Visit report: rental firm for moulding automation

The customer rents equipment to injection moulders and wants a three-axis servo take-out robot for machines of up to about 250 t. It reaches into the open mould, takes the part, carries it outside and sets it down. Units move between shops, and strangers program them. We plan 400 a year.

**Work**
- Payload 8 kg including gripper, with its centre of gravity up to 100 mm in front of the tool face.
- Strokes of at least 1,800 mm across the machine, 550 mm in demoulding and 900 mm vertically.
- Speeds of at least 1.8, 1.3 and 1.8 m/s.
- The part is turned 90 degrees, from upright to face down.
- Set-down repeats within 0.2 mm.

**Limits**
- At most 2.8 m long across the machine.
- Ceilings leave 1.7 m above the riser's top face.
- At most 180 kg on the riser.

**Hard use**
- Running into the end of any linear axis at full speed and load must do no damage.
- The arm must not drop when power fails. People change grippers under it.
- No grease may reach the mould.

**What it must fit**
- The customer's risers stand under the left end: eight M12 screws in two rows 110 mm apart, at 80 mm pitch, and two 10 mm dowels 270 mm apart.
- Their grippers: four M6 screws on 30 x 80 mm, a 10 mm centring pin and two 6 mm dowels 40 mm apart. Each needs up to two air and four vacuum circuits on 6 mm hose.
- Their control cabinets: 230 V, 1.9 kW of motors in all. Air is at 6 bar.

Riser, cabinet and gripper are not ours to supply.

**Cost**
Build cost should stay under 11,000 euros. Competing units are priced closely, and the customer will walk away above that.

The designer's answer:

**What the arm has to carry, and how fast**

I call the traverse Z, the demoulding stroke X and the vertical stroke Y. I estimate 75 kg moving on Z with payload, 43 kg on X and 21 kg on Y. A run into the end at full speed then brings ½ × 75 × 2² = 150 J on Z, ½ × 43 × 1.5² = 48 J on X and ½ × 21 × 2² = 42 J on Y. These blows, and the long overhang from a riser at one end, size most of the structure.

**A steel beam that stands still, aluminium for what moves**

The traverse beam is a 200 x 100 x 6 mm steel tube, 2,480 mm long. The length limit leaves room for a 2,000 mm stroke, so one beam covers more machines.

With the carriage at the far end, 736 N acts about 1.84 m from the riser's last screws. The tube's second moment is about 6.0 × 10⁶ mm⁴, so it sags FL³/3EI = 1.2 mm. The same section in aluminium would sag three times as much. The beam doesn't move, so its weight costs no drive force.

The large plates and profiles that travel are aluminium. The demoulding beam is a 76 x 155 mm extrusion with walls from 4.5 to 12 mm. With the X carriage fully forward, 422 N acts about 800 mm out, and it bends about 0.1 mm. At 400 robots a year the two profiles, for this beam and the arm, use some 450 and 570 m, which pays for the dies.

**One arm stage, because the ceiling allows it**

A telescopic arm would stand lower, but needs a second guide and belt. A single 1,420 mm profile gives 1,000 mm of stroke and tops out 1,524 mm above the riser's face. That fits under 1.7 m, and the cost aim decides for it.

The price is sway. At the bottom the tool hangs about 1.26 m below the lower guide block. Accelerating 8 kg at 5 m/s² along X puts 40 N there and bends the 50 x 60 mm profile about 1 mm, so the program must let it settle.

**Belts for the long strokes, a rack for the short one**

Z and Y use the same drive: an open 32 mm AT5 belt fixed at both ends, two idlers, a 32-tooth pulley, a 5:1 planetary gearbox and a 750 W motor. Sharing it saves a second set of pulley, idler, pin and bridge designs. One turn moves the axis 160 mm, an effective radius of 25.5 mm. The force is 2.39 N m × 5 × 0.96 / 25.5 mm = 450 N rated and 1,350 N peak.

The belts are tensioned to 1,000 N, and under that peak they could go slack on their short side near the ends of travel. The amplifiers therefore hold both motors to 950 N, in speeding up and in braking, or 11.7 m/s² on Z, rotor included. With the rotors' share, an emergency stop from full speed then takes (150 + 13) J / 950 N = 172 mm on Z. On Y the loaded arm's 206 N works against it on the way down, and it takes (42 + 14) J / (950 - 206) N = 75 mm. The stop circuit begins it that much before the limit.

With 19 teeth in mesh, each carries 50 N at that limit. A bridge joins the outer ends of both idler pins and holds the pulley's outer bearing, so none of the three is overhung.

On X a belt would again need idlers, bridge and clamps. A module 1.5 rack with a 24-tooth pinion needs none of them. A 400 W motor gives 1.27 × 5 × 0.96 / 18 mm = 339 N. With a little off for friction I count on 330 N rated and 990 N peak, or 21 m/s² with the rotor. The gearbox shifts in its seat to set the backlash. The three motors add up to the cabinet's 1.9 kW.

The Y motor has a 3.2 N m brake. Through the gearbox it holds 3.2 × 5 / 25.5 mm = 628 N against the loaded arm's 206 N.

**Guides that stay square**

All three linear axes run on size 20 ball rails: two on the beam, two on the demoulding beam and one on the arm. Furthest forward, the 43 kg on X and the demoulding beam's own 18 kg tip the Z carriage with 43 × 9.81 × 0.9 + 18 × 9.81 × 0.52 = 470 N m. An emergency stop on the way down, from 2 m/s within 75 mm, brakes the arm at 27 m/s² and adds 21 × 27 × 0.9 = 510 N m. Over the 140 mm between rails that is 7.0 kN on a pair of blocks.

Each rail lies against a milled shoulder. On the steel beam, strips are welded on first, and both seats are then milled in one clamping, so welding distortion is cut away.

**Ends of travel for a stranger's program**

Rubber buffers alone would rebound, so hydraulic shock absorbers do the stopping: two of 160 J each way on Z, one of 50 J on X and Y. They begin 3 mm beyond the stroke. A single one on Z would fall 23 J short of a blow with the motor still pushing, and a thicker one won't go into the 25 mm plate. The Z absorbers are screwed side by side into the carriage's ends, so most of their length is hidden in the plate. Their lock nuts set each pair level.

**Turning the part with air**

A servo wrist would add a motor, an amplifier and another cable through all three chains. Only two positions are needed, so a 40 mm air cylinder does it. Its rod is a rack that turns a 20-tooth pinion of module 2.

At 6 bar it pushes with 754 N, which at 20 mm is 15.1 N m. Seal and bush friction leave about 13.1 N m for lifting. The payload's centre lies 150 mm from the flip axis and needs 8 × 9.81 × 0.15 = 11.8 N m. Two small shock absorbers are the end stops, and screw in or out to square the tool.

Lifting the arm at 10 m/s² raises the demand to 24 N m, and the emergency stop at 27 m/s² to 8 × 37 × 0.15 = 44 N m, more than air can hold. A sprung bolt therefore locks the rod at both ends. Rack and pinion run in a closed bush and housing, which keeps their grease in.

**Valves at the arm, few lines in the chains**

With the valves in the cabinet, every gripper hose would bend through three chains. I put six valves, four ejectors and a bus card on the arm. The last chain then carries one 8 mm hose and one bus cable. The Z chain carries three 10.5 mm motor cables and a switch's lead as well. Its 120 mm radius and the X chain's 71.5 mm are well over five cable diameters, 52.5 mm. Sockets behind the beam are coded, so a hirer can't swap the motors.

**Covers and sheet at 400 a year**

Hood and Y drive cover are vacuum-formed ABS, since 400 a year doesn't pay for injection tools. Forming asks for 3 degrees of draft and large radii. Trays and brackets are laser-cut and bent. Carriages, shelf and drive plates are milled, with gearbox pilot and idler seats cut in one set-up so that the belt runs straight.

**Building it and getting at it again**

The beam is finished first, with rails and cable tray. The Z carriage, already carrying its drive and the demoulding beam, slides on from the end. The X carriage goes on from the nose before its stop and cap. The arm comes down into its blocks, the wrist is screwed under it, and chains and covers follow. The Z belt is tensioned from the beam's ends, and the Y belt from below its anchor. The hood lifts off and the Y cover slides off sideways.

**Check against the brief**

- Payload, 8 kg at 100 mm: missed once the air sags below 6 × 11.8 / 13.1 = 5.4 bar. At the full 6 bar the wrist lifts it at rest and when turning slowly, 13.1 against 11.8 N m. In vertical moves above about 3 m/s² the tool leaves its stop and rests on the lock. The lock's 0.75 mm of play lets it tilt about 2 degrees. That stays open: the bigger bore raises this to about 10 m/s², and for harder moves the lock needs a bolt that wedges out the play. The bore must grow to 50 mm: 13.1 × (50/40)² = 20.5 N m still lifts the payload when the air pressure sags. It would cut into the four screws that tie the wrist to the arm, so the wrist gets bigger and needs a new joint there. Its end dampers must be checked against the stronger push.
- Strokes: met, 2,000, 620 and 1,000 mm.
- Speeds: designed for 2, 1.5 and 2 m/s, which takes 3,750 to 3,980 rpm. Torque at that speed is to be tested.
- Turn of 90 degrees: met, by 31.4 mm of rack at 20 mm radius, adjustable at both ends.
- Repeat within 0.2 mm: to be tested after settling.
- Length: met, 2,480 mm, or 2,523 mm with the Y motor at the left end of travel. Height: met, 1,524 mm.
- Mass: estimated at 145 kg, and nearer 163 kg when the pieces are added up. With the 8 kg payload that is 171 kg, only 5% under 180 kg and before the changes below, so it isn't shown; to be weighed.
- End blows: missed on X and Y by the absorbers alone. The moving masses bring 150 J on Z, 48 on X and, with gravity, 46 on Y. Motor rotor and gearbox hub add ½ × 0.00018 kg m² × (393/s)² = 14 J on Y, and about 13 on Z and 5 on X. That makes 163 J on Z, and 53 and 60 J on X and Y against 50. A motor still pushing at its full peak, should the force limit fail, adds up to 20 J. On Z that is 183 J against the pair's 320 J. But at 133 m/s² a Z blow also swings the carriage with (43 × 0.9 + 18 × 0.52) × 133 = 6.4 kN m, or 24 kN on each pair of blocks 263 mm apart, and a Y blow tips it with 470 + 21 × 133 × 0.9 = 2,980 N m, or 21 kN a pair. Guides, their screws and the arm have to be worked out for both. At the bottom of Y, a stop within the absorber's 15 mm is 133 m/s² and swings the payload with 8 × 143 × 0.15 = 170 N m. Less the air's push, that puts about 7.8 kN on the wrist lock's 5 mm bolt, or 400 N/mm² in shear, and may break it. The stop circuit must brake first; to be tested. The absorbers on X and Y must still grow, to at least 68 J on X and 80 J on Y with the motor's push over 15 mm, plus a reserve for masses that are only estimated. Thicker bodies won't go into the edge of the 20 mm carriage plate, and the damper blocks are made for M14, so both need bigger seats. Y also needs a thicker lock bolt and a longer absorber stroke, which takes some of its spare travel and adds 1.6 J for each further millimetre.
- Arm held without power: missed if the Y belt breaks, for nothing then catches the arm. With the belt whole, the brake holds it. The belt is inspected and renewed on schedule, but a sprung clamp on the Y rail, released by air, must also grip at every stop, before anyone reaches under the arm. The X carriage has to make room for it, and its air line has to be worked out.
- Grease: the wrist is closed, and the demoulding beam's top lies under the open rack and pinion. It has no rim to hold grease back, so they need a cover, which has yet to be drawn. The guide blocks rely on wipers; to be tested.
- Riser, gripper and cabinet: met, with their patterns, six hose couplings and 1.9 kW. The force limit and the early stop depend on the customer's cabinet; we must ask whether it can do both.
- Moving between shops: the beam has 25 mm lifting holes at its ends. Z and X have no brake and need transport locks, which aren't in the model yet.
- Cost: not costed. The shared belt drive, single-stage arm, air wrist and vacuum-formed covers serve it. All pieces, changes included, have to be priced against the 11,000 euros before release.

The model that follows doesn't have the 50 mm wrist cylinder with its new joint, the bigger absorbers on X and Y with their seats, the thicker, wedging lock bolt, the rack's cover, the transport locks or the clamp on the Y rail. We can't release it for building until all of them are drawn and checked.

design.py (build123d, millimetres) builds the pieces and their assembly, and ends with product, the parts list, where each made piece names the folder of its shop programs. Its other words: bodies: what moves as one, the first standing still; joins: how the copies of a body hold; joints: a tree, each at 0 in the pose drawn; stops: copies that meet at the end of a range; loops: pins that close a linkage; couples: gears, screws, belts and cables; followers: pushed along until they touch; cables: drawn only; order: each copy with the way it comes from, and how far; show: about six seconds of the product at work; stands: false if it is held, hung or bolted down; mounted: what a wall, door or bench holds; part_of: the larger machine; yearly: how many are made in a year; spec: the ratings, loads, sizes and flows of such a product; drives: what moves each axis; tools: tool points with their payload. Part 1 of 4:

FILE: design.py
"""Three-axis servo take-out robot for injection moulding machines, 8 kg, with a pneumatic flip wrist."""

import functools
import math
from dataclasses import dataclass, replace

from build123d import *


X, Y, Z = Vector(1, 0, 0), Vector(0, 1, 0), Vector(0, 0, 1)
CUT = Mode.SUBTRACT
UP = (Align.CENTER, Align.CENTER, Align.MIN)
LEAD_IN = 0.5
SEAT_PRESS, DOWEL_PRESS, LID_PRESS = 0.01, 0.02, 0.06  # the K7 seat of the wrist's fixed bearing; dowels and bushes; the wrist's bearing lid

# Metric screws: pitch, clearance hole, counterbore, head diameter, key
PITCH = {3: 0.5, 4: 0.7, 5: 0.8, 6: 1, 8: 1.25, 10: 1.5, 12: 1.75, 14: 2, 20: 2.5}
CLEARANCE = {3: 3.4, 4: 4.5, 5: 5.5, 6: 6.6, 8: 9, 12: 13.5}
COUNTERBORE = {3: 6.5, 4: 8, 5: 9.5, 6: 11, 8: 14}
CAP_HEAD = {3: 5.5, 4: 7, 5: 8.5, 6: 10, 8: 13}
KEY = {3: 2.5, 4: 3, 5: 4, 6: 5, 8: 6}
KEY_DEPTH = {5: 2.3, 6: 2.8}  # DIN 6885, in the hub
CLINCH = {3: (4.2, 6.3, 1.5), 4: (5.4, 7.9, 2)}  # self-clinching nuts: hole, outside, high
CAP, BUTTON, SUNK, DOWEL = "ISO4762", "ISO7380", "ISO10642", "ISO2338"
# The second of two locating pins is a diamond pin, which takes up 0.05 either way in their distance: its head's play, and its lands as a share of its diameter
DIAMOND_PLAY, DIAMOND_LAND = 0.02, 0.2
DIAMOND_COLLAR, DIAMOND_RECESS = (1.5, 1), (2, 1.2)  # so much wider than the pin, and so deep: the collar is shut in at the joint face


@dataclass
class Bolts:
    """A set of like screws or dowels. spots lie on the face of the tapped piece; the heads look along way, grip above it."""

    frame: Location
    d: int
    length: int
    grip: float
    way: Vector
    spots: list
    kind: str = CAP

    def seats(self, frame=Location(), lift=0.0):
        return [frame.inverse() * self.frame * Plane(Vector(spot) + self.way * lift, z_dir=self.way).location for spot in self.spots]

    @property
    def first(self):
        return replace(self, spots=self.spots[:1])


@dataclass
class Damper:
    """A hydraulic shock absorber with a threaded body; joules is what it takes in one blow."""

    d: int
    pitch: float
    body: int
    stroke: int
    joules: int
    flats: int  # of its lock nut
    out: int  # how far the body stands out of its seat
    button: int = 6

    @property
    def reach(self):
        return self.out + self.stroke + self.button


Z_DAMPER, AXIS_DAMPER = Damper(20, 1.5, 64, 15, 160, 24, 8), Damper(14, 1.5, 60, 15, 50, 17, 6)
DAMPER_GAP = 3  # from the end of a stroke to its shock absorber

SEAT_H = 4  # the traverse rails' milled seats, over the beam's top
BEAM = Pos(0, 100, 429)  # middle of the traverse beam's top, which a riser holds over the moulding machine
SADDLE = BEAM * Pos(0, 0, SEAT_H)
BOOM = SADDLE * Pos(-108, -1030, 132.5)  # nose of the demoulding beam, on its rail face
SLIDE = BOOM * Pos(30, 440, 0)  # X carriage, on the face of its blocks
ARM = SLIDE * Pos(75, 0, -358.5)  # foot of the vertical arm
WRIST = ARM * Pos(0, -8, -144)  # the piston's axis, level with the flip axis

Z_RANGE, X_RANGE, Y_RANGE, C_RANGE = (-928, 1072), (-370, 250), (-790, 210), (0, 90)

# Size 20 profile rail guide (ISO 12090)
RAIL_W, RAIL_H, RAIL_PITCH, RAIL_GRIP = 20, 17.5, 60, 9
BLOCK_W, BLOCK_L, BLOCK_STEEL, BLOCK_H, BLOCK_GAP = 44, 77.5, 50.5, 30, 4.6
BLOCK_HOLES = [(along, across) for along in (-18, 18) for across in (-16, 16)]
Z_RAIL_L, X_RAIL_L, Y_RAIL_L = 2400, 920, 1416
SHOULDER = (3, 2)  # each rail is pushed against a milled shoulder: wide, high
DATUM_PIN = 6  # the blocks on each reference rail bear on a pin; all are tightened on a setting rail
DATUM_ACROSS = (BLOCK_W + DATUM_PIN) / 2


def rail_holes(length):
    count = int((length - 30) // RAIL_PITCH) + 1
    return [(k - (count - 1) / 2) * RAIL_PITCH for k in range(count)]


# Traverse beam
BEAM_L, BEAM_W, BEAM_H, BEAM_WALL, BEAM_R = 2480, 200, 100, 6, 12
END_T, END_INSET = 4, 2
TUBE_L = BEAM_L - 2 * END_T
LIFT_HOLE, LIFT_X, LIFT_Z = 25, 1213, -56
Z_RAIL_Y = 70
SEAT_STOCK = (22, 0.5)  # the rails' seats: wide, and what is milled off those of the extrusions
RISER_X, NUT_PLATE = -950, (300, 150, 15)  # where the riser bolts on
RISER_HOLES = [(RISER_X + x, y) for x in (-120, -40, 40, 120) for y in (-55, 55)]
RISER_DOWEL, RISER_DOWEL_X = 10, (RISER_X - 135, RISER_X + 135)  # H7, for the riser's two ISO 2338 dowels
CAM_X, CAM_Y, CAM = 650, -37, (800, 16, 10)  # switch cam for "outside the mould"
Z_STOP, Z_STOP_RECESS = (22, 92, 52), (13, 7)  # the recess for the tension screws' heads: wide, deep
Z_STOP_FOOT = (61, 20, 20)  # two legs beside the belt: long, wide, high

# Open AT5 belts and their clamps
BELT_W, BELT_PITCH, BELT_BACK, BELT_TOOTH, TOOTH_TIP, TOOTH_ROOT = 32, 5, 1.5, 1.2, 2.5, 3.6
SHOE_L, SHOE_W, SHOE_H, SHOE_SCREW_Z, CLAMP_T = 40, 50, 16.2, 7.5, 6
TENSION_Y = (-5.5, 5.5)  # two screws pull each shoe, keep it from twisting and set the belt's track
SHOE_HOLES = [(x, y) for x in (-10, 10) for y in (-19.5, 19.5)]
SHOE_LAND, SHOE_GAP, SHOE_GAPS = BELT_W, (TOOTH_ROOT + 0.1, BELT_TOOTH + 0.1), [k * BELT_PITCH for k in range(-3, 4)]
BELT_TOP = SHOE_H + BELT_BACK
Z_BELT_L, Y_BELT_L = 2350, 1285
PULLEY_TEETH, PULLEY_D, PULLEY_Z, PULLEY_L, PULLEY_FACE, PULLEY_HUB = 32, 49.7, 100, 54, 34, 40
PULLEY_RECESS, JOURNAL_GRIP, MESH_TEETH = (32, 18), 16, 19  # in mesh: 50 N a tooth at the amplifiers' limit
IDLER_D, IDLER_L, IDLER_FLANGE, IDLER_X = 40, 36, 42, 24  # the least that high-flex AT5 takes on its back
IDLER_ROLL = IDLER_D / 2 - 0.15  # the belt's tension presses its back onto the idlers
IDLER_Z = BELT_TOP + IDLER_ROLL
IDLER_BEARING, PULLEY_BEARING = (12, 32, 10), (20, 42, 12)  # 6201-2RS, 6004-2RS
IDLER_PRESS, JOURNAL_PRESS, PULLEY_FLOAT = 0.02, 0.01, 0.5  # the rings that turn are tight, N7 and k5; the pulley's bearing floats in an H7 seat
# A bridge carries the outer ends of both idler pins and of the pulley, so that none is overhung. The belts are tensioned to 1000 N
BRIDGE_FACE, BRIDGE_T, BRIDGE_LIP, BRIDGE_SEAT = 19.5, 12, 1, 4.5
BRIDGE_EDGE, BRIDGE_EAR = 1.5 * IDLER_BEARING[0], (34, 8)  # from a pin's middle to the rim; the ears are thinner, to clear the Y drive cover: from the middle, thick
DRIVE_FACE, DRIVE_PLATE_T, PIN_SPIGOT, PIN_COLLAR = 27, 20, 8, 26  # the plate that carries gearbox and idlers, from the belt's middle
GEAR_RATIO, GEAR_EFFICIENCY, HUB_GRIP = 5, 0.96, 5


@dataclass
class Servo:
    """A servo motor and the planetary gearbox that takes it; flanges, pilots and shaft diameters are the usual catalogue sizes."""

    flange: int
    pilot: int
    circle: int
    screw: int
    shaft: int
    shaft_l: int
    torque: float
    gear_d: int
    gear_l: int
    gear_pilot: int
    collar: int
    out_d: int
    out_l: int
    key: int
    adapter: int = 30
    flange_t: int = 10
    cap: int = 19

    @property
    def hub_way(self):
        return -X if self.flange > 60 else Y

    @property
    def hub_screw(self):
        """Where the screw of the gearbox's clamp hub crosses the slit."""
        return self.hub_way.cross(Z) * (self.shaft / 2 + 4.5) + Z * (self.adapter / 2 - self.gear_l)

    @property
    def corners(self):
        reach = self.circle / math.sqrt(8)
        return [(x, y) for x in (-reach, reach) for y in (-reach, reach)]


LARGE = Servo(80, 70, 90, 6, 19, 35, 2.39, 90, 138, 68, 10, 22, 46, 6)  # 750 W
SMALL = Servo(60, 50, 70, 5, 14, 30, 1.27, 70, 100, 52, 8, 16, 34, 5)  # 400 W
Z_MOTOR_L, Y_MOTOR_L, X_MOTOR_L = 112, 139, 101
GEAR_HOLES = [(40 * math.cos(math.radians(a)), 40 * math.sin(math.radians(a))) for a in (45, 135, 225, 315)]
SMALL_FLANGE, SMALL_FLANGE_HOLES = (84, 70, 8), [(x, y) for x in (-36, 36) for y in (-27, 27)]

# Z carriage
SADDLE_X, SADDLE_T = (-236, 92), 25
SADDLE_TOP = BLOCK_H + SADDLE_T
Z_BLOCKS = [(x, y) for x in (-210, 53) for y in (-Z_RAIL_Y, Z_RAIL_Y)]
Z_DRIVE_X, WINDOW_HALF, TONGUE_HALF, SHOULDER_HALF = -10, 52, 38, 88
Z_DRIVE = SADDLE * Pos(Z_DRIVE_X, 0, 0)
GEARBOX_RELIEF = (24, 1.5)  # in the carriage's top, under the gearbox: wide, deep
BUFFER_D, BUFFER_L, Z_DAMPER_Z, HANGER_FOOT_Z = 20, 15, BLOCK_H + SADDLE_T / 2, 38
Z_DAMPER_Y = (-16, 16)  # two shock absorbers at each end share the blow
Z_STOP_X = Z_RANGE[1] + SADDLE_X[1] + Z_DAMPER.reach + DAMPER_GAP
Z_SENSOR, SENSOR_L, SENSOR_GAP = (-80, CAM_Y), 32, 1.5  # set by thread and lock nut

# Hood
COVER_WALL, DRAFT_ANGLE = 2.5, 3
DRAFT = math.tan(math.radians(DRAFT_ANGLE))
COVER_GAP = COVER_WALL + 0.1  # from a cover's outside to the plate that it fits over
# The covers' screws tighten on flanged steel sleeves, so that no preload runs through the ABS: across and long
SLEEVE, SLEEVE_FLANGE, SLEEVE_BORE, SLEEVE_HOLE = (5.5, 3.2), (9, 0.8), 4.3, 6.2
SLEEVE_GRIP = SLEEVE[1] + SLEEVE_FLANGE[1]
HOOD_X, HOOD_Y, HOOD_Z = (SADDLE_X[0] - COVER_GAP, SADDLE_X[1] + COVER_GAP), (-BEAM_W / 2 - COVER_GAP, 146), (39, 286)
HOOD_KNEE, HOOD_CROWN_Y, HOOD_R = 186, (25, 114), 14
HOOD_TRIM_Y = 131  # its back is open for gearbox, chain bracket and cables
HOOD_RECESS = ((-52, 97), 30, 4, 25)  # the panel in its side: across, sill over the carriage, deep, slope of its border
HOOD_BOOM_NOTCH = ((-226, -104), 217, 68)  # for the demoulding beam and the cables: across, top, deep
HOOD_BUFFER_NOTCH, HOOD_NOTCH_R = (64, 17), 9  # wide, deep

# Demoulding beam
BOOM_W, BOOM_H, BOOM_L, BOOM_R = 76, 155, 1120, 6
BOOM_WALL, BOOM_PAD, BOOM_FLOOR = 4.5, 9, 12
X_RAIL_Z, X_RAIL_Y = 60, 462
BOOM_ACCESS = 15  # holes over the screws in its floor, under the hood
NOSE_CAP = (68, 147, 3)
RACK_MODULE, RACK_SIZE, RACK_TEETH, RACK_X = 1.5, 17, 190, -22.5  # RACK_X: its pitch line
RACK_PITCH = RACK_MODULE * math.pi
PINION_TEETH, PINION_FACE, PINION_HUB, BACKLASH = 24, 16, 28, 0.1
PINION_R = RACK_MODULE * PINION_TEETH / 2
STOP = (24, 42, 24)  # along the travel, across, high
STOP_HOLES, STOP_BUFFER_Z = (-11, 11), 13
NOSE_STOP_Y, ROOT_STOP_Y = 13, 913
DOG, DOG_HOLES, DOG_AXIS = (24, 46, 26), (-15.5, 15.5), 15  # the blocks that hold the shock absorbers

# X carriage
PLATE_FRONT, PLATE_REAR, PLATE_BOTTOM, PLATE_TOP, PLATE_KNEE, PLATE_TOE = -197, 88, -85, 202.5, 96, -110
HORN_Y, HORN_TOP = 36, 226.5  # its shock absorber meets the arm's upper buffer
X_BLOCKS = [(y, z) for y in (-70, 48) for z in (-X_RAIL_Z, X_RAIL_Z)]
Y_BLOCKS = (-35, 152.5)
SHELF_X, SHELF_Y, SHELF_Z = (-184, 0), (-88, 86), (98.5, 113.5)
SHELF_WINDOW, SHELF_HOLE = ((-177, -122), (2, 72)), (-7, -17)  # cable ways
X_MOTOR = (RACK_X - PINION_R - BLOCK_H, 45)
MESH_PLAY = 0.5  # the X gearbox shifts so far in the shelf to set the backlash
PINION_L = SMALL.out_l - SMALL.collar
RACK_FROM = 440 + X_MOTOR[1] - 102 * RACK_PITCH
DOG_Y, Y_STOP, Y_SENSOR = (-108, 34), (-90, 29.5), (-38, -8.5)
Y_COVER_X, Y_COVER_REAR, Y_COVER_R, Y_COVER_SCREW_X = (8, 82), -61, 12, 15
Y_COVER_NOTCH = ((21, 55), -103, 8)  # in its floor, for the belt anchor's finger and buffer: across, front, deep
JUNCTION_X, JUNCTION_Y, JUNCTION_Z, JUNCTION_DEPTH, JUNCTION_SLOPE, JUNCTION_T = -162, (-50, 78), (122, 289), 64, 15, 1.5
JUNCTION_PLATE_T, JUNCTION_HOLE = 4, (25, -15, 180)  # the cable way: diameter, y, z

# Vertical arm
ARM_W, ARM_D, ARM_L, ARM_R = 50, 60, 1420, 3
ARM_WALL, ARM_PAD = 3.5, 8
TIE_RODS = [(x, y) for x in (-19.5, 19.5) for y in (-17, 17)]  # about the piston's axis
ARM_PORTS = [(x, y - 8) for x, y in TIE_RODS]
ARM_RIB_Y = ARM_PORTS[1][1]
Y_BELT_X, Y_BELT_FROM = -28, ARM_L - Y_BELT_L  # the upper shoe is screwed tight to the cap; the lower one tensions the belt
Y_DRIVE = ARM * Plane((Y_BELT_X, -ARM_D / 2, 512), x_dir=Z, z_dir=-Y).location
ARM_CAP_T, TOP_BUFFER_X = 10, -65
ANCHOR_Z, ANCHOR_T, LOW_BUFFER = (99, 121), 14, (-42, -90)
FINGER_T, ANCHOR_LAND = 12, 1 / 3  # the anchor's diamond pin carries load: its lands are wider, and take up 0.03
BRACKET_T, BEND_R = 2.5, 2.5
VALVE_X, VALVE_Y, VALVE_Z, VALVE_SLOPE, VALVE_R = (72, 158.5), (-55, 33), (937, 1139), 15, 14
VALVE_T, VALVE_SEAM = 1.5, 1  # the cover's sheet; how far its two ends lie back
VALVE_BOX = [span[1] - span[0] for span in (VALVE_X, VALVE_Y, VALVE_Z)]
BRACKET_SLOT = ((-96, -80), (945, 982))
VALVE_MID = (-11, 1048)  # middle of valve terminal and bus card
VALVE_BRACKET_FRONT, VALVE_BRACKET_Z = -122.5, (932, 1232)
MANIFOLD, VALVE_PITCH, VALVE_COUNT, EJECTOR_COUNT = (18, 44, 124), 10, 6, 4  # ten stations
STATIONS = [(k - 4.5) * VALVE_PITCH for k in range(VALVE_COUNT + EJECTOR_COUNT)]
# (hose, y, z): the supply; two valves and the four ejectors to the gripper; three valves to the wrist's chambers and its lock. The third valve is spare, and plugged
MANIFOLD_PORTS = [(8, -12, -42)] + [(6, 10, z) for z in STATIONS[:2] + STATIONS[VALVE_COUNT:]] + [(4, -2, z) for z in STATIONS[3:VALVE_COUNT]]
CARD_R, CARD_PLUGS = 2, {"bus": -18.5, "sensors": 2, "valves": 6}  # across the card
CARD, CARD_HOLES, CARD_LIFT = (124, 68, 1.6), [(x, y) for x in (-57, 57) for y in (-29.5, 29.5)], 55
COVER_POST_L, COVER_POST_AT = 85, [(9, 980), (-31, 1115)]  # beside the card's plugs
VALVE_WINDOW, VALVE_WINDOW_Z = (62, 24, 6), 958  # cable way
DUCT, DUCT_WALL, DUCT_Z = (35, 50), 2, (352, 926)
COUPLING_T, COUPLING_Z, COUPLINGS = 3, (253, 348), [(x, y) for x in (44, 61, 78) for y in (-13, 12)]
TIE_Z, CLIP_LANES = (72, 126, 189), [(29.7, y) for y in (-14, -9, -4, 1)]

# Wrist
BORE, BARREL, BARREL_Z, ADAPTER_T = 40, (50, 48), (44, 130), 14
ADAPTER_X, ADAPTER_REAR = (-36, 27), 38
BARREL_SCREW = (22, 9.5)  # screws on one diagonal and dowels on the other keep the cylinder shut and in line off the arm
PLUG_FLANGE, PLUG_L, PLUG_BOSS, PISTON_L, ROD_D, ROD_END = (42.5, 2), 12, 7, 16, 16, -38
PISTON_SPARE = 1.5  # at each end: the tool plate lands on its stops before the piston can bottom
PISTON_D, GUIDE_BAND = BORE - 0.3, (37, BORE - 0.04, 4, 7.2)  # the band: inside, outside, wide, from the piston's foot
BUSH_D, BUSH_FLANGE, BUSH_END, BUSH_FLOOR, BUSH_WINDOW = 19, (23, 3), ROD_END - PISTON_SPARE - 2, 1.5, (34, -2.9)
PISTON_Z = BARREL_Z[0] + PLUG_L + PLUG_BOSS
ROD_SEAL_Z = 14  # from the gland's foot: in its boss, above the reach of the rod's lock pockets
SEALING_WASHER = (6.2, 10, 1)  # DIN 7603, under the piston's screw
MAGNET, MAGNET_Z = (28, 36, 3), PISTON_L - 3.5  # a ring, sunk below the piston's face; it works the cylinder switches
PORT_Z, SPARE_PORT_X = (59.5, 114.5), -6
FLIP_MODULE, FLIP_TEETH, FLIP_FACE = 2, 20, 14
FLIP_R = FLIP_MODULE * FLIP_TEETH / 2
FLIP_STROKE = FLIP_R * math.pi / 2
ROD_GAPS = [k * math.pi * FLIP_MODULE for k in range(-6, 3)]
FLIP_Y = -(ROD_D / 2 - FLIP_MODULE + FLIP_R)
FLIP = WRIST * Plane((0, FLIP_Y, 0), x_dir=Y, z_dir=X).location  # z along the flip axis, y up
HOUSING_W, HOUSING_R, HOUSING_REAR, HOUSING_FLANGE, GEAR_ROOM = 30, 27, 34, 10, 46
HOUSING_BROW, HOUSING_HEEL = -45, -22  # the faces that hold the two flip dampers
LID_FLANGE, LID_PLAY, LID_JACKS = (50, 2), 0.1, [(0, y) for y in (-17.5, 17.5)]
FLIP_BEARING, FLIP_SQUARE, LOCK_Z, LOCK_POCKET = (12, 24, 6), 9, 20, 6.5  # 6901-2RS
SHAFT_SQUARE, FLIP_JOURNAL = FLIP_SQUARE - 0.04, FLIP_BEARING[0] - 0.01
LOCK_THREAD, LOCK_L = 23, 32
FLIP_SEAT = (FLIP_FACE / 2 + 1, FLIP_FACE / 2 + 1 + FLIP_BEARING[2])  # the bearings, from the middle
# The flip ends on two shock absorbers, whose bodies are its stops and are screwed in or out to square the tool. The air then holds the teeth tight
FLIP_DAMPER, FLIP_DAMPER_ARMS = Damper(10, 1, 36, 6, 6, 13, 0, 0), (36, 53)
SWITCH_X, SWITCH_Z, SLOT_DEPTH = 13, PISTON_Z + MAGNET_Z + MAGNET[2] / 2, 3.5
TOOL_W, TOOL_T, TOOL_BACK, TOOL_Z, TOOL_POINT = 52, 20, 30, (-64, 50), 12
TOOL_THREADS = [(x, z) for x in (-15, 15) for z in (-40, 40)]
TOOL_PILOT, TOOL_DOWEL, TOOL_DOWELS, TOOL_M5 = 10, 6, (-20, 20), 12  # H7 holes for the gripper's centring pin and its ISO 2338 dowels
TOOL_POCKET = (BUSH_D + 2, (-47, -15), -BUSH_END - TOOL_BACK + 1)  # clears the rod's bush, face down: wide, along, deep
CHEEK_T, CHEEK_R, CHEEK_HALF = 10, 14, 20
CORD, GROOVE_W, GROOVE_DEPTH = 2, 2.7, 1.6  # O-rings to ISO 3601


@dataclass
class Chain:
    """An energy chain. In its frame it leaves the fixed end along x, bends up about y and comes back to the moving end."""

    name: str
    frame: Location
    pitch: float
    height: int
    width: int
    radius: float
    links: int
    bend: float
    foot: float = 1.5

    def pins(self, bend):
        def path(s):
            turn = min(max((s - bend) / self.radius, 0), math.pi)
            back = max(s - bend - math.pi * self.radius, 0)
            return min(s, bend) + self.radius * math.sin(turn) - back, self.radius * (1 - math.cos(turn))

        s, points = 0, [(0, 0)]
        for _ in range(self.links):
            step = self.pitch
            for _ in range(4):
                step += self.pitch - math.dist(points[-1], path(s + step))
            s += step
            points.append(path(s))
        return points

    def headings(self, travel=0.0):
        """Each link's angle once the moving end has gone so far toward the bend."""
        bend, goal = self.bend + travel / 2, self.pins(self.bend)[-1][0] + travel
        for _ in range(4):
            bend += (goal - self.pins(bend)[-1][0]) / 2
        points = self.pins(bend)
        return [math.degrees(math.atan2(abs(b[1] - a[1]), b[0] - a[0])) for a, b in zip(points, points[1:])]

    @functools.cached_property
    def places(self):
        return [self.frame * Pos(x, 0, z) * Rot(0, -angle, 0) for (x, z), angle in zip(self.pins(self.bend), self.headings())]

    @property
    def swing(self):
        return 2 * math.degrees(math.asin(self.pitch / 2 / self.radius))

    @property
    def foot_holes(self):
        return [(self.pitch / 2, y, -self.height / 2 - self.foot) for y in (-self.width / 4, self.width / 4)]

    def bolts(self, end, length, sheet=0.0):
        """Through an end link's foot, and through a sheet under it."""
        return Bolts(self.places[end], 4, length, 5 + sheet, Z, [(x, y, z - sheet) for x, y, z in self.foot_holes])


Z_CHAIN = Chain("Z chain", BEAM * Pos(-10, 188, -34), 46, 35, 72, 120, 35, 572)
X_CHAIN = Chain("X chain", BOOM * Plane((-121, 388, -63.5), x_dir=-Y, z_dir=Z).location, 46, 35, 66, 71.5, 17, 254)
Y_CHAIN = Chain("Y chain", SLIDE * Plane((-91, -91.5, 238), x_dir=Z, z_dir=X).location, 33.3, 28, 53, 110, 35, 648)

# Chain trays and brackets
TRAY_T = 2
Z_TRAY_X, Z_TRAY_Y, Z_TRAY_Z = (-400, 1150), 228, (-53, -8)
SOCKET_X, SOCKET_Z = (-190, -235, -280, -370, -325), -28  # Z motor, bus, Y motor, X motor, air
MOTOR_SOCKETS, BACK_SHELL = {"Z": (0, 0), "Y": (2, 80), "X": (3, 120)}, 42  # place in the row, and the angle of its coding key
X_TRAY_X, X_TRAY_Y, X_TRAY_Z = -159, (110, 918), -82.5
Z_CHAIN_END = (SADDLE.inverse() * Z_CHAIN.places[-1]).position
Z_HANGER_T, Z_HANGER_X, Z_HANGER_Z = 6, Z_CHAIN_END.X - Z_CHAIN.pitch / 2, Z_CHAIN_END.Z + Z_CHAIN.height / 2 + Z_CHAIN.foot
GUIDE_X, GUIDE_Y, GUIDE_Z, GUIDE_FLANGE = -106.5, (-120, -63), (232, 435.5), 28
POST_X, POST_LEG, POST_TOP = (GUIDE_X - BRACKET_T - 12, GUIDE_X - BRACKET_T), (-85, -63), 314  # carries that guide

# Where the like units stand
Z_RAILS = [SADDLE * Pos(0, y, 0) for y in (-Z_RAIL_Y, Z_RAIL_Y)]
Z_SEATS = [BEAM * Rot(0, 0, turn) * Pos(0, Z_RAIL_Y, 0) for turn in (180, 0)]
X_RAILS = [BOOM * Plane((0, X_RAIL_Y, z), x_dir=Y, z_dir=X).location for z in (-X_RAIL_Z, X_RAIL_Z)]
Y_RAIL = ARM * Plane((-ARM_W / 2, 0, ARM_L / 2), x_dir=Z, z_dir=-X).location
DRIVES = (Z_DRIVE, Y_DRIVE)
GEARBOXES = [drive * Plane((0, DRIVE_FACE + DRIVE_PLATE_T, PULLEY_Z), x_dir=side, z_dir=-Y).location for drive, side in zip(DRIVES, (-X, -Z))]
X_GEARBOX = SLIDE * Plane((*X_MOTOR, SHELF_Z[1]), x_dir=-X, z_dir=-Z).location
Z_MOTOR_AT, Y_MOTOR_AT = (gearbox * Pos(0, 0, -LARGE.gear_l) for gearbox in GEARBOXES)
X_MOTOR_AT = X_GEARBOX * Pos(0, 0, -SMALL.gear_l)
IDLERS = [drive * Plane((x, 0, IDLER_Z), x_dir=X, z_dir=-Y).location for drive in DRIVES for x in (-IDLER_X, IDLER_X)]
Z_BELT_AT = SADDLE
Y_BELT_AT = ARM * Plane((Y_BELT_X, -ARM_D / 2, Y_BELT_FROM + Y_BELT_L / 2), x_dir=Z, z_dir=-Y).location
SHOES = [belt * Rot(0, 0, turn) * Pos((length - SHOE_L) / 2, 0, 0) for belt, length in ((Z_BELT_AT, Z_BELT_L), (Y_BELT_AT, Y_BELT_L)) for turn in (180, 0)]
Z_STOPS = [BEAM * Rot(0, 0, turn) * Pos(Z_STOP_X, 0, 0) for turn in (180, 0)]
STOPS = [
    BOOM * Plane((0, NOSE_STOP_Y, 0), x_dir=Y, z_dir=X).location,
    BOOM * Plane((0, ROOT_STOP_Y, 0), x_dir=-Y, z_dir=X).location,
]
DOGS = [SLIDE * Plane((0, y, 0), x_dir=way, z_dir=-X).location for y, way in zip(DOG_Y, (-Y, Y))] + [SLIDE * Plane((DRIVE_PLATE_T, *Y_STOP), x_dir=-Z, z_dir=X).location]
# The shock absorbers' seats: z points out of the face
Z_DAMPERS = [SADDLE * Plane((x, y, Z_DAMPER_Z), x_dir=Y, z_dir=way).location for x, way in zip(SADDLE_X, (-X, X)) for y in Z_DAMPER_Y]
AXIS_DAMPERS = [dog * Plane((DOG[0] / 2, 0, DOG_AXIS), x_dir=Y, z_dir=X).location for dog in DOGS] + [SLIDE * Plane((DRIVE_PLATE_T / 2, HORN_Y, HORN_TOP), x_dir=Y, z_dir=Z).location]
FLIP_DAMPERS = [
    WRIST * Plane((0, HOUSING_BROW, FLIP_DAMPER_ARMS[0]), x_dir=X, z_dir=-Y).location,
    WRIST * Plane((0, FLIP_Y + FLIP_DAMPER_ARMS[1], HOUSING_HEEL), x_dir=X, z_dir=-Z).location,
]
FLIP_DAMPER_OUT = (TOOL_BACK + HOUSING_BROW - FLIP_Y, TOOL_BACK + HOUSING_HEEL)
CARD_AT = ARM * Plane((VALVE_X[0] + CARD_LIFT, *VALVE_MID), x_dir=-Z, z_dir=X).location
MANIFOLD_AT = ARM * Pos(VALVE_X[0], *VALVE_MID)
VALVE_COVER_AT = ARM * Pos(VALVE_X[0], VALVE_Y[0], VALVE_Z[0])
TERMINAL_AT = SLIDE * Plane((JUNCTION_X, 14, 232), x_dir=Y, z_dir=-X).location
JUNCTION_GROMMET_AT = SLIDE * Plane((JUNCTION_X, *JUNCTION_HOLE[1:]), z_dir=X).location
VALVE_GROMMET_AT = ARM * Plane((VALVE_X[0] - BRACKET_T, VALVE_MID[0], VALVE_WINDOW_Z), x_dir=Y, z_dir=X).location
SOCKETS = [BEAM * Plane((x, Z_TRAY_Y + TRAY_T, SOCKET_Z), x_dir=X, z_dir=Y).location for x in SOCKET_X]
UNIONS = [ARM * Plane((x, y, COUPLING_Z[0]), x_dir=Y, z_dir=-Z).location for x, y in COUPLINGS]
GRIPPER_SOCKET_AT = ARM * Plane((ARM_W / 2 + DUCT[0], 9, 374), x_dir=Z, z_dir=X).location


def spots_of(places, points):
    return [tuple((place * Pos(*point)).position) for place in places for point in points]


def way_of(place, way):
    return (place * Pos(way)).position - place.position


def bolts_on(places, d, length, grip, way, points, kind=CAP):
    return Bolts(Location(), d, length, grip, way_of(places[0], way), spots_of(places, points), kind)


# Screws and dowels
Z_RAIL_BOLTS = bolts_on(Z_RAILS, 5, 20, RAIL_GRIP, Z, [(x, 0, 0) for x in rail_holes(Z_RAIL_L)])
X_RAIL_BOLTS = bolts_on(X_RAILS, 5, 20, RAIL_GRIP, Z, [(x, 0, 0) for x in rail_holes(X_RAIL_L)])
Y_RAIL_BOLTS = bolts_on([Y_RAIL], 5, 20, RAIL_GRIP, Z, [(x, 0, 0) for x in rail_holes(Y_RAIL_L)])
NUT_PLATE_BOLTS = Bolts(BEAM, 6, 16, BEAM_WALL, -Z, [(RISER_X + x, 0, BEAM_WALL - BEAM_H) for x in (-80, 80)], SUNK)
CAM_BOLTS = Bolts(BEAM, 5, 16, CAM[2], Z, [(CAM_X + x, CAM_Y, 0) for x in (-360, 0, 360)], SUNK)
Z_STOP_BOLTS = bolts_on(Z_STOPS, 8, 25, 16, Z, [(x, side * (Z_STOP[1] - Z_STOP_FOOT[1]) / 2, 0) for x in (-48, -20) for side in (-1, 1)])
Z_TRAY_BOLTS = Bolts(BEAM, 6, 10, TRAY_T, Y, [(x, BEAM_W / 2, -25) for x in range(SOCKET_X[4], Z_TRAY_X[1], 285)], BUTTON)
EARTH_BOLT = Bolts(BEAM, 6, 12, 2.5, Y, [(Z_TRAY_X[0] - 35, BEAM_W / 2, SOCKET_Z)])
TRAY_EARTH_BOLT = Bolts(BEAM, 6, 12, 2.5 + TRAY_T, Z, [(Z_TRAY_X[0] + 15, 130, Z_TRAY_Z[0] - TRAY_T)])
CLAMP_BOLTS = [bolts_on([shoe], 4, 20, BELT_BACK + CLAMP_T, Z, [(x, y, SHOE_H) for x, y in SHOE_HOLES]) for shoe in SHOES]
SHOE_END = [(SHOE_L / 2, y, SHOE_SCREW_Z) for y in TENSION_Y]
Z_TENSION_BOLTS = [bolts_on([shoe], 6, 55, Z_STOP_X + Z_STOP[0] - Z_STOP_RECESS[1] - Z_BELT_L / 2, X, SHOE_END) for shoe in SHOES[:2]]
Y_TENSION_BOLTS = bolts_on([SHOES[2]], 6, 55, Y_BELT_FROM - ANCHOR_Z[0], X, SHOE_END)
TOP_SHOE_BOLTS = bolts_on([SHOES[3]], 6, 20, ARM_CAP_T, X, SHOE_END)
Z_BLOCK_BOLTS = Bolts(SADDLE, 5, 20, 14.5, Z, [(x + a, y + b, BLOCK_H) for x, y in Z_BLOCKS for a, b in BLOCK_HOLES])
X_BLOCK_BOLTS = Bolts(SLIDE, 5, 20, 14.5, X, [(0, y + a, z + b) for y, z in X_BLOCKS for a, b in BLOCK_HOLES])
Y_BLOCK_BOLTS = Bolts(SLIDE, 5, 20, 14.5, -X, [(DRIVE_PLATE_T, b, z + a) for z in Y_BLOCKS for a, b in BLOCK_HOLES])
Z_BLOCK_PINS = Bolts(SADDLE, DATUM_PIN, 16, 8, -Z, [(x, y + DATUM_ACROSS, BLOCK_H) for x, y in Z_BLOCKS if y < 0], DOWEL)
X_BLOCK_PINS = Bolts(SLIDE, DATUM_PIN, 16, 8, -X, [(0, y, z + DATUM_ACROSS) for y, z in X_BLOCKS if z < 0], DOWEL)
Y_BLOCK_PINS = Bolts(SLIDE, DATUM_PIN, 16, 8, X, [(DRIVE_PLATE_T, -DATUM_ACROSS, z) for z in Y_BLOCKS], DOWEL)
MOUNT_BOLTS = Bolts(Z_DRIVE, 6, 40, 24, Z, [(x, DRIVE_FACE + DRIVE_PLATE_T / 2, SADDLE_TOP) for x in (-79, -62, 62, 79)])
BOOM_BOLTS = Bolts(SADDLE, 8, 30, BOOM_FLOOR, Z, [(x, y, SADDLE_TOP) for x in (-160, -128) for y in (-84, -12, 78)])
BOOM_DOWELS = Bolts(SADDLE, 8, 20, 10, -Z, [(-144, y, SADDLE_TOP) for y in (-55, 50)], DOWEL)
GEARBOX_BOLTS = [bolts_on([gearbox], 6, 25, 13, Z, [(x, y, 0) for x, y in GEAR_HOLES]) for gearbox in GEARBOXES]
MOTOR_BOLTS = [bolts_on([motor], 6, 20, LARGE.flange_t, -Z, [(x, y, 0) for x, y in LARGE.corners]) for motor in (Z_MOTOR_AT, Y_MOTOR_AT)]
PULLEY_BOLTS = [bolts_on([gearbox], 8, 30, JOURNAL_GRIP + 0.5, Z, [(0, 0, LARGE.out_l - 0.5)]) for gearbox in GEARBOXES]
PIN_BOLTS = [bolts_on(pair, 6, 16, 5.5, -Z, [(0, 0, -DRIVE_FACE - PIN_SPIGOT)]) for pair in (IDLERS[:2], IDLERS[2:])]
BRIDGE_BOLTS = [bolts_on(pair, 5, 12, 2.5, Z, [(0, 0, BRIDGE_FACE + BRIDGE_SEAT)]) for pair in (IDLERS[:2], IDLERS[2:])]
HUB_BOLTS = [bolts_on([gearbox], 5, 16, HUB_GRIP, size.hub_way, [tuple(size.hub_screw)]) for gearbox, size in zip((*GEARBOXES, X_GEARBOX), (LARGE, LARGE, SMALL))]
X_GEARBOX_BOLTS = bolts_on([X_GEARBOX], 5, 20, SMALL_FLANGE[2], -Z, [(x, y, 0) for x, y in SMALL_FLANGE_HOLES])
X_MOTOR_BOLTS = bolts_on([X_MOTOR_AT], 5, 20, SMALL.flange_t, -Z, [(x, y, 0) for x, y in SMALL.corners])
HANGER_BOLTS = Bolts(SADDLE, 6, 16, Z_HANGER_T, Y, [(Z_HANGER_X + x, BEAM_W / 2, HANGER_FOOT_Z) for x in (-7, 7)])
HOOD_BOLTS = [Bolts(SADDLE, 4, 10, SLEEVE_GRIP, way, [(x, y, 48) for y in (-Z_RAIL_Y, Z_RAIL_Y)], BUTTON) for x, way in zip(SADDLE_X, (-X, X))]
RACK_BOLTS = Bolts(BOOM, 5, 25, RACK_SIZE, Z, [(-13.5, y, BOOM_H / 2) for y in range(32, 900, 120)], SUNK)
NOSE_BOLTS = Bolts(BOOM, 4, 12, NOSE_CAP[2], -Y, [(x - BOOM_W / 2, 0, 0) for x in (-18, 18)], SUNK)
STOP_BOLTS = [bolts_on([stop], 6, 30, 17, Z, [(0, y, 0) for y in STOP_HOLES]) for stop in STOPS]
DOG_BOLTS = [bolts_on([dog], 6, 30, 17, Z, [(0, y, 0) for y in DOG_HOLES]) for dog in DOGS]
X_TRAY_BOLTS = Bolts(BOOM, 4, 10, TRAY_T, -X, [(-BOOM_W, y, BOOM_FLOOR / 2 - BOOM_H / 2) for y in range(134, 918, 190)], BUTTON)
SHELF_BOLTS = Bolts(SLIDE, 6, 25, 13, X, [(0, y, sum(SHELF_Z) / 2) for y in (-44, -8, 38, 74)])
SHELF_DOWELS = Bolts(SLIDE, 6, 20, 10, X, [(0, y, sum(SHELF_Z) / 2) for y in (-26, 56)], DOWEL)
POST_BOLTS = Bolts(SLIDE, 5, 20, 9.5, -Z, [(sum(POST_X) / 2, sum(POST_LEG) / 2 + y, SHELF_Z[1]) for y in (-6, 6)])
GUIDE_BOLTS = Bolts(SLIDE, 4, 10, BRACKET_T, X, [(POST_X[1], sum(GUIDE_Y) / 2 + y, POST_TOP - 9) for y in (-13, 13)], BUTTON)
JUNCTION_BOLTS = Bolts(SLIDE, 5, 16, JUNCTION_PLATE_T, Z, [(JUNCTION_X + 21, y, SHELF_Z[1]) for y in (-43, -12)])
JUNCTION_LID_BOLTS = [Bolts(SLIDE, 4, 6, JUNCTION_T, way, [(JUNCTION_X - 11, y - way.Y * JUNCTION_T, z) for z in (152, 266)], BUTTON) for y, way in zip(JUNCTION_Y, (-Y, Y))]
TERMINAL_BOLTS = Bolts(TERMINAL_AT, 4, 10, 5, Z, [(x, 0, 0) for x in (-43, 43)])
Y_COVER_BOLTS = [
    Bolts(SLIDE, 4, 10, SLEEVE_GRIP, Z, [(Y_COVER_SCREW_X, y, PLATE_TOP) for y in (-173, -86)], BUTTON),
    Bolts(SLIDE, 4, 10, SLEEVE_GRIP, -Z, [(Y_COVER_SCREW_X, -72, PLATE_BOTTOM)], BUTTON),  # holds the cover's foot from below
]
ARM_CAP_BOLTS = Bolts(ARM, 5, 20, ARM_CAP_T, Z, [(x, y, ARM_L) for x, y in ARM_PORTS], BUTTON)
ANCHOR_BOLTS = Bolts(ARM, 5, 25, ANCHOR_T, -Y, [(x, -ARM_D / 2, sum(ANCHOR_Z) / 2 + z) for x in (-9, 1) for z in (-5.5, 5.5)])
ANCHOR_DOWELS = Bolts(ARM, 6, 20, 7, Y, [(x, -ARM_D / 2, sum(ANCHOR_Z) / 2) for x in (-15, 7)], DOWEL)
VALVE_BRACKET_BOLTS = Bolts(ARM, 5, 12, BRACKET_T, Y, [(0, ARM_D / 2, z) for z in (965, 1045, 1125)])
MANIFOLD_BOLTS = Bolts(MANIFOLD_AT, 4, 22, MANIFOLD[0] - 1, X, [(0, y, z) for y, z in ((-15, -57), (15, 57))])
CARD_POSTS = Bolts(CARD_AT, 3, 6, 0, Z, [(x, y, -CARD_LIFT) for x, y in CARD_HOLES])
CARD_BOLTS = Bolts(CARD_AT, 3, 8, CARD[2], Z, [(x, y, 0) for x, y in CARD_HOLES])
COVER_POSTS = Bolts(ARM, 4, 6, 0, X, [(VALVE_X[0], y, z) for y, z in COVER_POST_AT])
VALVE_COVER_BOLTS = Bolts(ARM, 4, 10, VALVE_T, X, [(VALVE_X[0] + COVER_POST_L, y, z) for y, z in COVER_POST_AT], BUTTON)
DUCT_BOLTS = Bolts(ARM, 4, 10, DUCT_WALL, X, [(ARM_W / 2, ARM_RIB_Y, z) for z in (420, 660, 900)], BUTTON)
COUPLING_BOLTS = Bolts(ARM, 4, 10, COUPLING_T, X, [(ARM_W / 2, ARM_RIB_Y, z) for z in (305, 338)], BUTTON)
GRIPPER_SOCKET_BOLTS = Bolts(GRIPPER_SOCKET_AT, 3, 8, 3, Z, [(x, 0, 0) for x in (-15, 15)])
HOSE_CLIP_BOLTS = Bolts(ARM, 4, 10, 2, X, [(ARM_W / 2, ARM_RIB_Y, z) for z in TIE_Z], BUTTON)
TIE_BOLTS = Bolts(ARM, 5, 120, HOUSING_FLANGE + BARREL_Z[1] - BARREL_Z[0] + ADAPTER_T, -Z, [(x, y, 0) for x, y in ARM_PORTS])
BARREL_BOLTS = [Bolts(WRIST, 3, 16, HOUSING_FLANGE, way, [(side * BARREL_SCREW[0], side * BARREL_SCREW[1], z) for side in (-1, 1)]) for z, way in zip(BARREL_Z, (-Z, Z))]
BARREL_DOWELS = [
    Bolts(WRIST, 3, 10, 5, way, [(side * BARREL_SCREW[0], -side * BARREL_SCREW[1], z) for side in sides], DOWEL) for z, way, sides in zip(BARREL_Z, (Z, -Z), ((1,), (-1, 1)))
]
WRIST_DOWELS = Bolts(ARM, 4, 16, 8, Z, [(0, side * (ARM_D - ARM_PAD) / 2, 0) for side in (-1, 1)], DOWEL)
PISTON_BOLT = Bolts(WRIST, 6, 16, 6, Z, [(0, 0, PISTON_Z + 3)])
CHEEK_BOLTS = [Bolts(FLIP, 5, 12, 1.7, way, [tuple(way * (TOOL_W / 2 - 0.5))], BUTTON) for way in (-Z, Z)]
TOOL_BOLTS = Bolts(FLIP, 4, 25, 15, -X, [(-TOOL_BACK, y, side * (TOOL_W - CHEEK_T) / 2) for side in (-1, 1) for y in (-13, 13)])
Z_FOOT_BOLTS = [Z_CHAIN.bolts(0, 10), Z_CHAIN.bolts(-1, 10)]
X_FOOT_BOLTS = [X_CHAIN.bolts(0, 10), X_CHAIN.bolts(-1, 16)]
Y_FOOT_BOLTS = [Y_CHAIN.bolts(0, 16, BRACKET_T), Y_CHAIN.bolts(-1, 10)]
CLINCHED = {  # screws in thin sheet, and its thickness
    4: [(Z_FOOT_BOLTS[0], TRAY_T), (X_FOOT_BOLTS[0], TRAY_T), (Y_FOOT_BOLTS[1], BRACKET_T), (MANIFOLD_BOLTS, BRACKET_T), (COVER_POSTS, BRACKET_T)],
    3: [(CARD_POSTS, BRACKET_T), (GRIPPER_SOCKET_BOLTS, DUCT_WALL)],
}
X_BUFFERS = [Bolts(stop, 6, 10, 0, X, [(STOP[0] / 2, 0, STOP_BUFFER_Z)]) for stop in STOPS]
Y_BUFFERS = [Bolts(ARM, 6, 10, 0, Z, [(*LOW_BUFFER, ANCHOR_Z[1])]), Bolts(ARM, 6, 10, 0, -Z, [(TOP_BUFFER_X, HORN_Y, ARM_L)])]


# ---------------------------------------------------------------- features


def block(x, y, z, mode=Mode.ADD):
    """A box between the limits given."""
    with Locations((sum(x) / 2, sum(y) / 2, sum(z) / 2)):
        Box(abs(x[1] - x[0]), abs(y[1] - y[0]), abs(z[1] - z[0]), mode=mode)


def about(size, middle=0.0):
    return middle - size / 2, middle + size / 2


def rounds(d, length, starts, way=Z, mode=Mode.ADD):
    """Cylinders that run from each start along way."""
    with Locations(*[Plane(start, z_dir=way).location for start in starts]):
        Cylinder(d / 2, length, align=UP, mode=mode)


def outline(corners, plane=Plane.XY, voids=()):
    """A sketch through the corners (u, v) or (u, v, radius), less the voids."""
    with BuildSketch(plane) as sketch:
        for loop, mode in ((corners, Mode.ADD), *((void, CUT) for void in voids)):
            face = Face(Wire.make_polygon([corner[:2] for corner in loop]))
            for radius in sorted({corner[2] for corner in loop if len(corner) > 2}):
                rounded = [Vector(corner[:2]) for corner in loop if corner[2:] == (radius,)]
                face = face.fillet_2d(radius, [v for v in face.vertices() if any((Vector(v) - c).length < 1e-6 for c in rounded)])
            add(face, mode=mode)
    return sketch.sketch


def frame_of(u, v, radius=None):
    return [(a, b, radius) if radius else (a, b) for a, b in ((u[0], v[0]), (u[1], v[0]), (u[1], v[1]), (u[0], v[1]))]


def prism(corners, axis, span, mode=Mode.ADD, voids=()):
    """An outline extruded over span: along X it is drawn in (y, z), along Y in (x, z), along Z in (x, y)."""
    plane = Plane.YZ.offset(span[0]) if axis is X else Plane.XZ.offset(-span[0]) if axis is Y else Plane.XY.offset(span[0])
    extrude(outline(corners, plane, voids), span[1] - span[0], dir=axis, mode=mode)


def turned(profile, mode=Mode.ADD):
    """A profile of (diameter, z) revolved about z."""
    revolve(outline([(d / 2, z) for d, z in profile], Plane.XZ), Axis.Z, mode=mode)


def folded(line, t, radius):
    """The section of bent sheet: line is one of its faces, and the metal lies to the left of it."""
    points = [Vector(p) for p in line]
    ways = [(b - a).normalized() for a, b in zip(points, points[1:])]
    near, far = [], []
    for point, before, after in zip(points, [ways[0], *ways], [*ways, ways[-1]]):
        turn = before.cross(after).Z
        other = point + Z.cross(before + after) * (t / (1 + before.dot(after)))
        radii = ((), ()) if abs(turn) < 1e-6 else ((radius + t,), (radius,)) if turn > 0 else ((radius,), (radius + t,))
        near.append((point.X, point.Y, *radii[0]))
        far.append((other.X, other.Y, *radii[1]))
    return near + far[::-1]


def clearance(bolts, frame, sunk=0.0):
    """Through holes for the screws, with counterbores so deep."""
    with Locations(*bolts.seats(frame)):
        Cylinder(CLEARANCE[bolts.d] / 2, bolts.grip, align=UP, mode=CUT)
    if sunk:
        with Locations(*bolts.seats(frame, bolts.grip)):
            Cylinder(COUNTERBORE[bolts.d] / 2, sunk, align=UP, mode=CUT)
    if bolts.kind == SUNK:
        head = 1.12 * bolts.d
        with Locations(*bolts.seats(frame, bolts.grip - head + 1)):
            Cone(1, head, head - 1, align=UP, mode=CUT)


def sleeve_holes(bolts, frame):
    """Holes in a cover, with play round the screws' sleeves."""
    with Locations(*bolts.seats(frame)):
        Cylinder(SLEEVE_HOLE / 2, bolts.grip, align=UP, mode=CUT)


def tapped(bolts, frame, through=None):
    """Threads for the screws: through a wall so thick, or blind, with the core hole three pitches deeper."""
    depth = through or math.ceil(bolts.length - bolts.grip + 2 * PITCH[bolts.d])
    with Locations(*bolts.seats(frame, -depth)):
        Cylinder(bolts.d / 2, depth, align=UP, mode=CUT)
    if not through:
        deeper = 3 * PITCH[bolts.d]
        with Locations(*bolts.seats(frame, -depth - deeper)):
            Cylinder(core_of(bolts.d) / 2, deeper, align=UP, mode=CUT)


def core_of(d):
    return math.ceil((d - PITCH[d]) * 10 - 1e-6) / 10 if d < 12 else 10.2


def clinched(bolts, frame, t):
    """Holes for self-clinching nuts behind a sheet so thick."""
    with Locations(*bolts.seats(frame, -t)):
        Cylinder(CLINCH[bolts.d][0] / 2, t, align=UP, mode=CUT)


def reamed(dowels, frame, span, press=0.0):
    with Locations(*dowels.seats(frame, span[0])):
        Cylinder((dowels.d - press) / 2, span[1] - span[0], align=UP, mode=CUT)


def reamed_blind(dowels, frame, depth, press=0.0):
    """Holes that end in the drill's point; depth is measured along the dowels' way."""
    reamed(dowels, frame, sorted((0, depth)), press)
    with Locations(*[place * Rot(180 * (depth < 0), 0, 0) for place in dowels.seats(frame, depth)]):
        Cone(dowels.d / 2 - 0.1, 0, 0.3 * (dowels.d - 0.2), align=UP, mode=CUT)


def collar_recess(dowels, frame):
    """Round the second of two holes, for the diamond pin's collar."""
    wider, depth = DIAMOND_RECESS
    with Locations(dowels.seats(frame, -depth)[1]):
        Cylinder((dowels.d + wider) / 2, depth, align=UP, mode=CUT)


def damper_thread(size, place, depth, blind=True):
    """A shock absorber's fine thread, sunk against the z of place; a blind one has its core hole three pitches deeper."""
    with Locations(place * Rot(180, 0, 0)):
        Cylinder(size.d / 2, depth, align=UP, mode=CUT)
        if blind:
            Cylinder((size.d - size.pitch) / 2, depth + 3 * size.pitch, align=UP, mode=CUT)


def seat(d, depth, place):
    """A fitting bore with a lead-in, sunk against the z of place."""
    with Locations(place * Rot(180, 0, 0)):
        Cylinder(d / 2, depth, align=UP, mode=CUT)
        Cone(d / 2 + LEAD_IN, d / 2, LEAD_IN, align=UP, mode=CUT)


def hexagon(flats, span, mode=Mode.ADD):
    reach = flats / math.sqrt(3)
    prism([(reach * math.cos(k * math.pi / 3), reach * math.sin(k * math.pi / 3)) for k in range(6)], Z, span, mode)


def gear_outline(module, teeth):
    """Involute teeth of 20 degrees, one of them on +x."""
    pitch = module * teeth / 2
    base, root, tip = pitch * math.cos(math.radians(20)), pitch - 1.25 * module, pitch + module
    involute = lambda r: math.tan(math.acos(base / r)) - math.acos(base / r)
    half = lambda r: (math.pi * module - BACKLASH) / 4 / pitch + involute(pitch) - involute(max(r, base))
    flank = [(root, half(base) + 0.2 * module / root), (root + 0.3 * module, half(base))] + [(r, half(r)) for r in (base + (tip - base) * k / 5 for k in range(6))]
    tooth = [(r, -a) for r, a in flank] + flank[::-1]
    return [(r * math.cos(a + 2 * math.pi * k / teeth), r * math.sin(a + 2 * math.pi * k / teeth)) for k in range(teeth) for r, a in tooth]


def rack_gap(module, middle):
    """One tooth gap of a rack as (along, height over the pitch line)."""
    half = lambda height: (math.pi * module + BACKLASH) / 4 + height * math.tan(math.radians(20))
    return [(middle + side * half(h * module), h * module) for side, h in ((-1, 1), (-1, -1.25), (1, -1.25), (1, 1))]


def keyway(bore, width, span):
    """DIN 6885 hub keyway toward +x."""
    block((0, bore / 2 + KEY_DEPTH[width]), about(width), span, CUT)

def key(width, span, height, mode=Mode.ADD):
    """DIN 6885 key with round ends, or its seat, toward +x."""
    with BuildSketch(Plane.YZ.offset(height[0])) as slot:
        with Locations((0, sum(span) / 2)):
            SlotOverall(span[1] - span[0], width, rotation=90)
    extrude(slot.sketch, height[1] - height[0], dir=X, mode=mode)


def formed(faces, radius, inset=0.0):
    """The rounded body within the faces (point, outward direction), or the room that lies inset within it."""
    core = Solid.make_box(3000, 3000, 3000, Plane((-1500, -1500, -1500)))
    for point, out in faces:
        out = Vector(out).normalized()
        core = core.split(Plane(Vector(point) - out * radius, z_dir=out), Keep.BOTTOM)
    return core.offset_3d([], radius - inset, kind=Kind.ARC)


# ---------------------------------------------------------------- traverse beam


def make_z_beam():
    with BuildPart() as part:
        section = frame_of(about(BEAM_W), (-BEAM_H, 0), BEAM_R)
        room = frame_of(about(BEAM_W - 2 * BEAM_WALL), (BEAM_WALL - BEAM_H, -BEAM_WALL), BEAM_R - BEAM_WALL)
        prism(section, X, about(TUBE_L), voids=[room])
        rounds(LIFT_HOLE, BEAM_W, [(x, -BEAM_W / 2, LIFT_Z) for x in (-LIFT_X, LIFT_X)], Y, CUT)
        rounds(CLEARANCE[12], BEAM_WALL, [(x, y, -BEAM_H) for x, y in RISER_HOLES], Z, CUT)
        clearance(NUT_PLATE_BOLTS, BEAM)
        rounds(RISER_DOWEL, BEAM_WALL, [(x, 0, -BEAM_H) for x in RISER_DOWEL_X], Z, CUT)
        tapped(Z_RAIL_BOLTS, BEAM, SEAT_H + BEAM_WALL)
        for bolts in (CAM_BOLTS, Z_STOP_BOLTS, Z_TRAY_BOLTS, EARTH_BOLT):
            tapped(bolts, BEAM, BEAM_WALL)
    return part.part


def make_rail_seat():
    """A flat bar that is welded to the beam; seat and shoulder are milled, and the threads cut, on the weldment."""
    edge, (wide, high) = -RAIL_W / 2, SHOULDER
    far = edge + SEAT_STOCK[0]
    with BuildPart() as part:
        prism([(edge - wide, 0), (far, 0), (far, SEAT_H), (edge, SEAT_H), (edge, SEAT_H + high), (edge - wide, SEAT_H + high)], X, about(Z_RAIL_L))
        rounds(Z_RAIL_BOLTS.d, SEAT_H, [(x, 0, 0) for x in rail_holes(Z_RAIL_L)], Z, CUT)
    return part.part


def make_beam_end():
    with BuildPart() as part:
        prism(frame_of(about(BEAM_W - 2 * END_INSET), about(BEAM_H - 2 * END_INSET), BEAM_R - END_INSET), Z, (0, END_T))
    return part.part


def make_nut_plate():
    """Lies inside the beam and takes the riser's eight M12 bolts."""
    at = BEAM * Pos(RISER_X, 0, BEAM_WALL - BEAM_H)
    with BuildPart() as part:
        block(about(NUT_PLATE[0]), about(NUT_PLATE[1]), (0, NUT_PLATE[2]))
        rounds(12, NUT_PLATE[2], [(x - RISER_X, y, 0) for x, y in RISER_HOLES], Z, CUT)
        rounds(RISER_DOWEL + 1, NUT_PLATE[2], [(x - RISER_X, 0, 0) for x in RISER_DOWEL_X], Z, CUT)
        tapped(NUT_PLATE_BOLTS, at, NUT_PLATE[2])
    return part.part


def make_switch_cam():
    with BuildPart() as part:
        block(about(CAM[0]), about(CAM[1]), (0, CAM[2]))
        clearance(CAM_BOLTS, BEAM * Pos(CAM_X, CAM_Y, 0))
    return part.part


def make_z_stop():
    """Takes the blow of the carriage's shock absorbers, and the screws that tension the belt; the belt's shoe slides on the sole between its legs."""
    (length, width, height), (reach, leg, high) = Z_STOP, Z_STOP_FOOT
    with BuildPart() as part:
        prism(frame_of((-reach, length), about(width), 5), Z, (0, height))
        block((-reach, 0), about(width), (high, height), CUT)
        prism(frame_of((-reach - 10, 0), about(width - 2 * leg), 6.5), Z, (SEAT_H, high), CUT)
        clearance(Bolts(Location(), Z_STOP_BOLTS.d, 0, Z_STOP_BOLTS.grip, Z, Z_STOP_BOLTS.spots[4:]), Z_STOPS[1], high - Z_STOP_BOLTS.grip)
        clearance(Z_TENSION_BOLTS[1], Z_STOPS[1])
        with BuildSketch(Plane.YZ.offset(length)):
            with Locations((0, SEAT_H + SHOE_SCREW_Z)):
                SlotCenterToCenter(TENSION_Y[1] - TENSION_Y[0], Z_STOP_RECESS[0])
        extrude(amount=-Z_STOP_RECESS[1], mode=CUT)
    return part.part


def make_belt_shoe():
    with BuildPart() as part:
        prism(frame_of(about(SHOE_L), about(SHOE_W), 2), Z, (0, SHOE_H))
        for x in SHOE_GAPS:  # AT5 tooth gaps
            block(about(SHOE_GAP[0], x), about(SHOE_W), (SHOE_H - SHOE_GAP[1], SHOE_H), CUT)
        for way in (-1, 1):
            block(about(SHOE_L), (way * SHOE_LAND / 2, way * SHOE_W), (SHOE_H - SHOE_GAP[1], SHOE_H), CUT)
        tapped(CLAMP_BOLTS[1], SHOES[1], SHOE_H)
        tapped(Bolts(Location(), 6, 26, 0, X, SHOE_END), Location())
    return part.part


def make_belt_clamp():
    with BuildPart() as part:
        prism(frame_of(about(SHOE_L), about(SHOE_W), 2), Z, (0, CLAMP_T))
        rounds(CLEARANCE[4], CLAMP_T, SHOE_HOLES, Z, CUT)
    return part.part


def make_z_tray():
    """Carries the Z chain and the base's sockets."""
    floor, rim = Z_TRAY_Z
    with BuildPart() as part:
        prism(folded([(Z_TRAY_Y, rim), (Z_TRAY_Y, floor), (BEAM_W / 2 + TRAY_T, floor), (BEAM_W / 2 + TRAY_T, -BEAM_R)], TRAY_T, TRAY_T), X, Z_TRAY_X)
        clearance(Z_TRAY_BOLTS, BEAM)
        clinched(Z_FOOT_BOLTS[0], BEAM, TRAY_T)
        clearance(TRAY_EARTH_BOLT, BEAM)
        rounds(20.4, TRAY_T, [(SOCKET_X[k], Z_TRAY_Y, SOCKET_Z) for k, _ in MOTOR_SOCKETS.values()], Y, CUT)
        rounds(16.4, TRAY_T, [(SOCKET_X[k], Z_TRAY_Y, SOCKET_Z) for k in (1, 4)], Y, CUT)
        rounds(12.5, TRAY_T, [(x, Z_TRAY_Y, z) for x, _, z in Z_TRAY_BOLTS.spots[1:]], Y, CUT)  # for the key
    return part.part


# ---------------------------------------------------------------- Z carriage and the belt drives


def drive_holes(number, frame):
    """Gearbox pilot, idler pin seats and their screws in the plate of a belt drive."""
    seat(LARGE.gear_pilot, DRIVE_PLATE_T, frame.inverse() * GEARBOXES[number] * Rot(180, 0, 0))
    clearance(GEARBOX_BOLTS[number], frame, DRIVE_PLATE_T - GEARBOX_BOLTS[number].grip)
    for idler in IDLERS[2 * number : 2 * number + 2]:
        seat(IDLER_BEARING[0], PIN_SPIGOT + 1, frame.inverse() * idler * Pos(0, 0, -DRIVE_FACE))
    clearance(PIN_BOLTS[number], frame, DRIVE_PLATE_T - PIN_SPIGOT - PIN_BOLTS[number].grip)
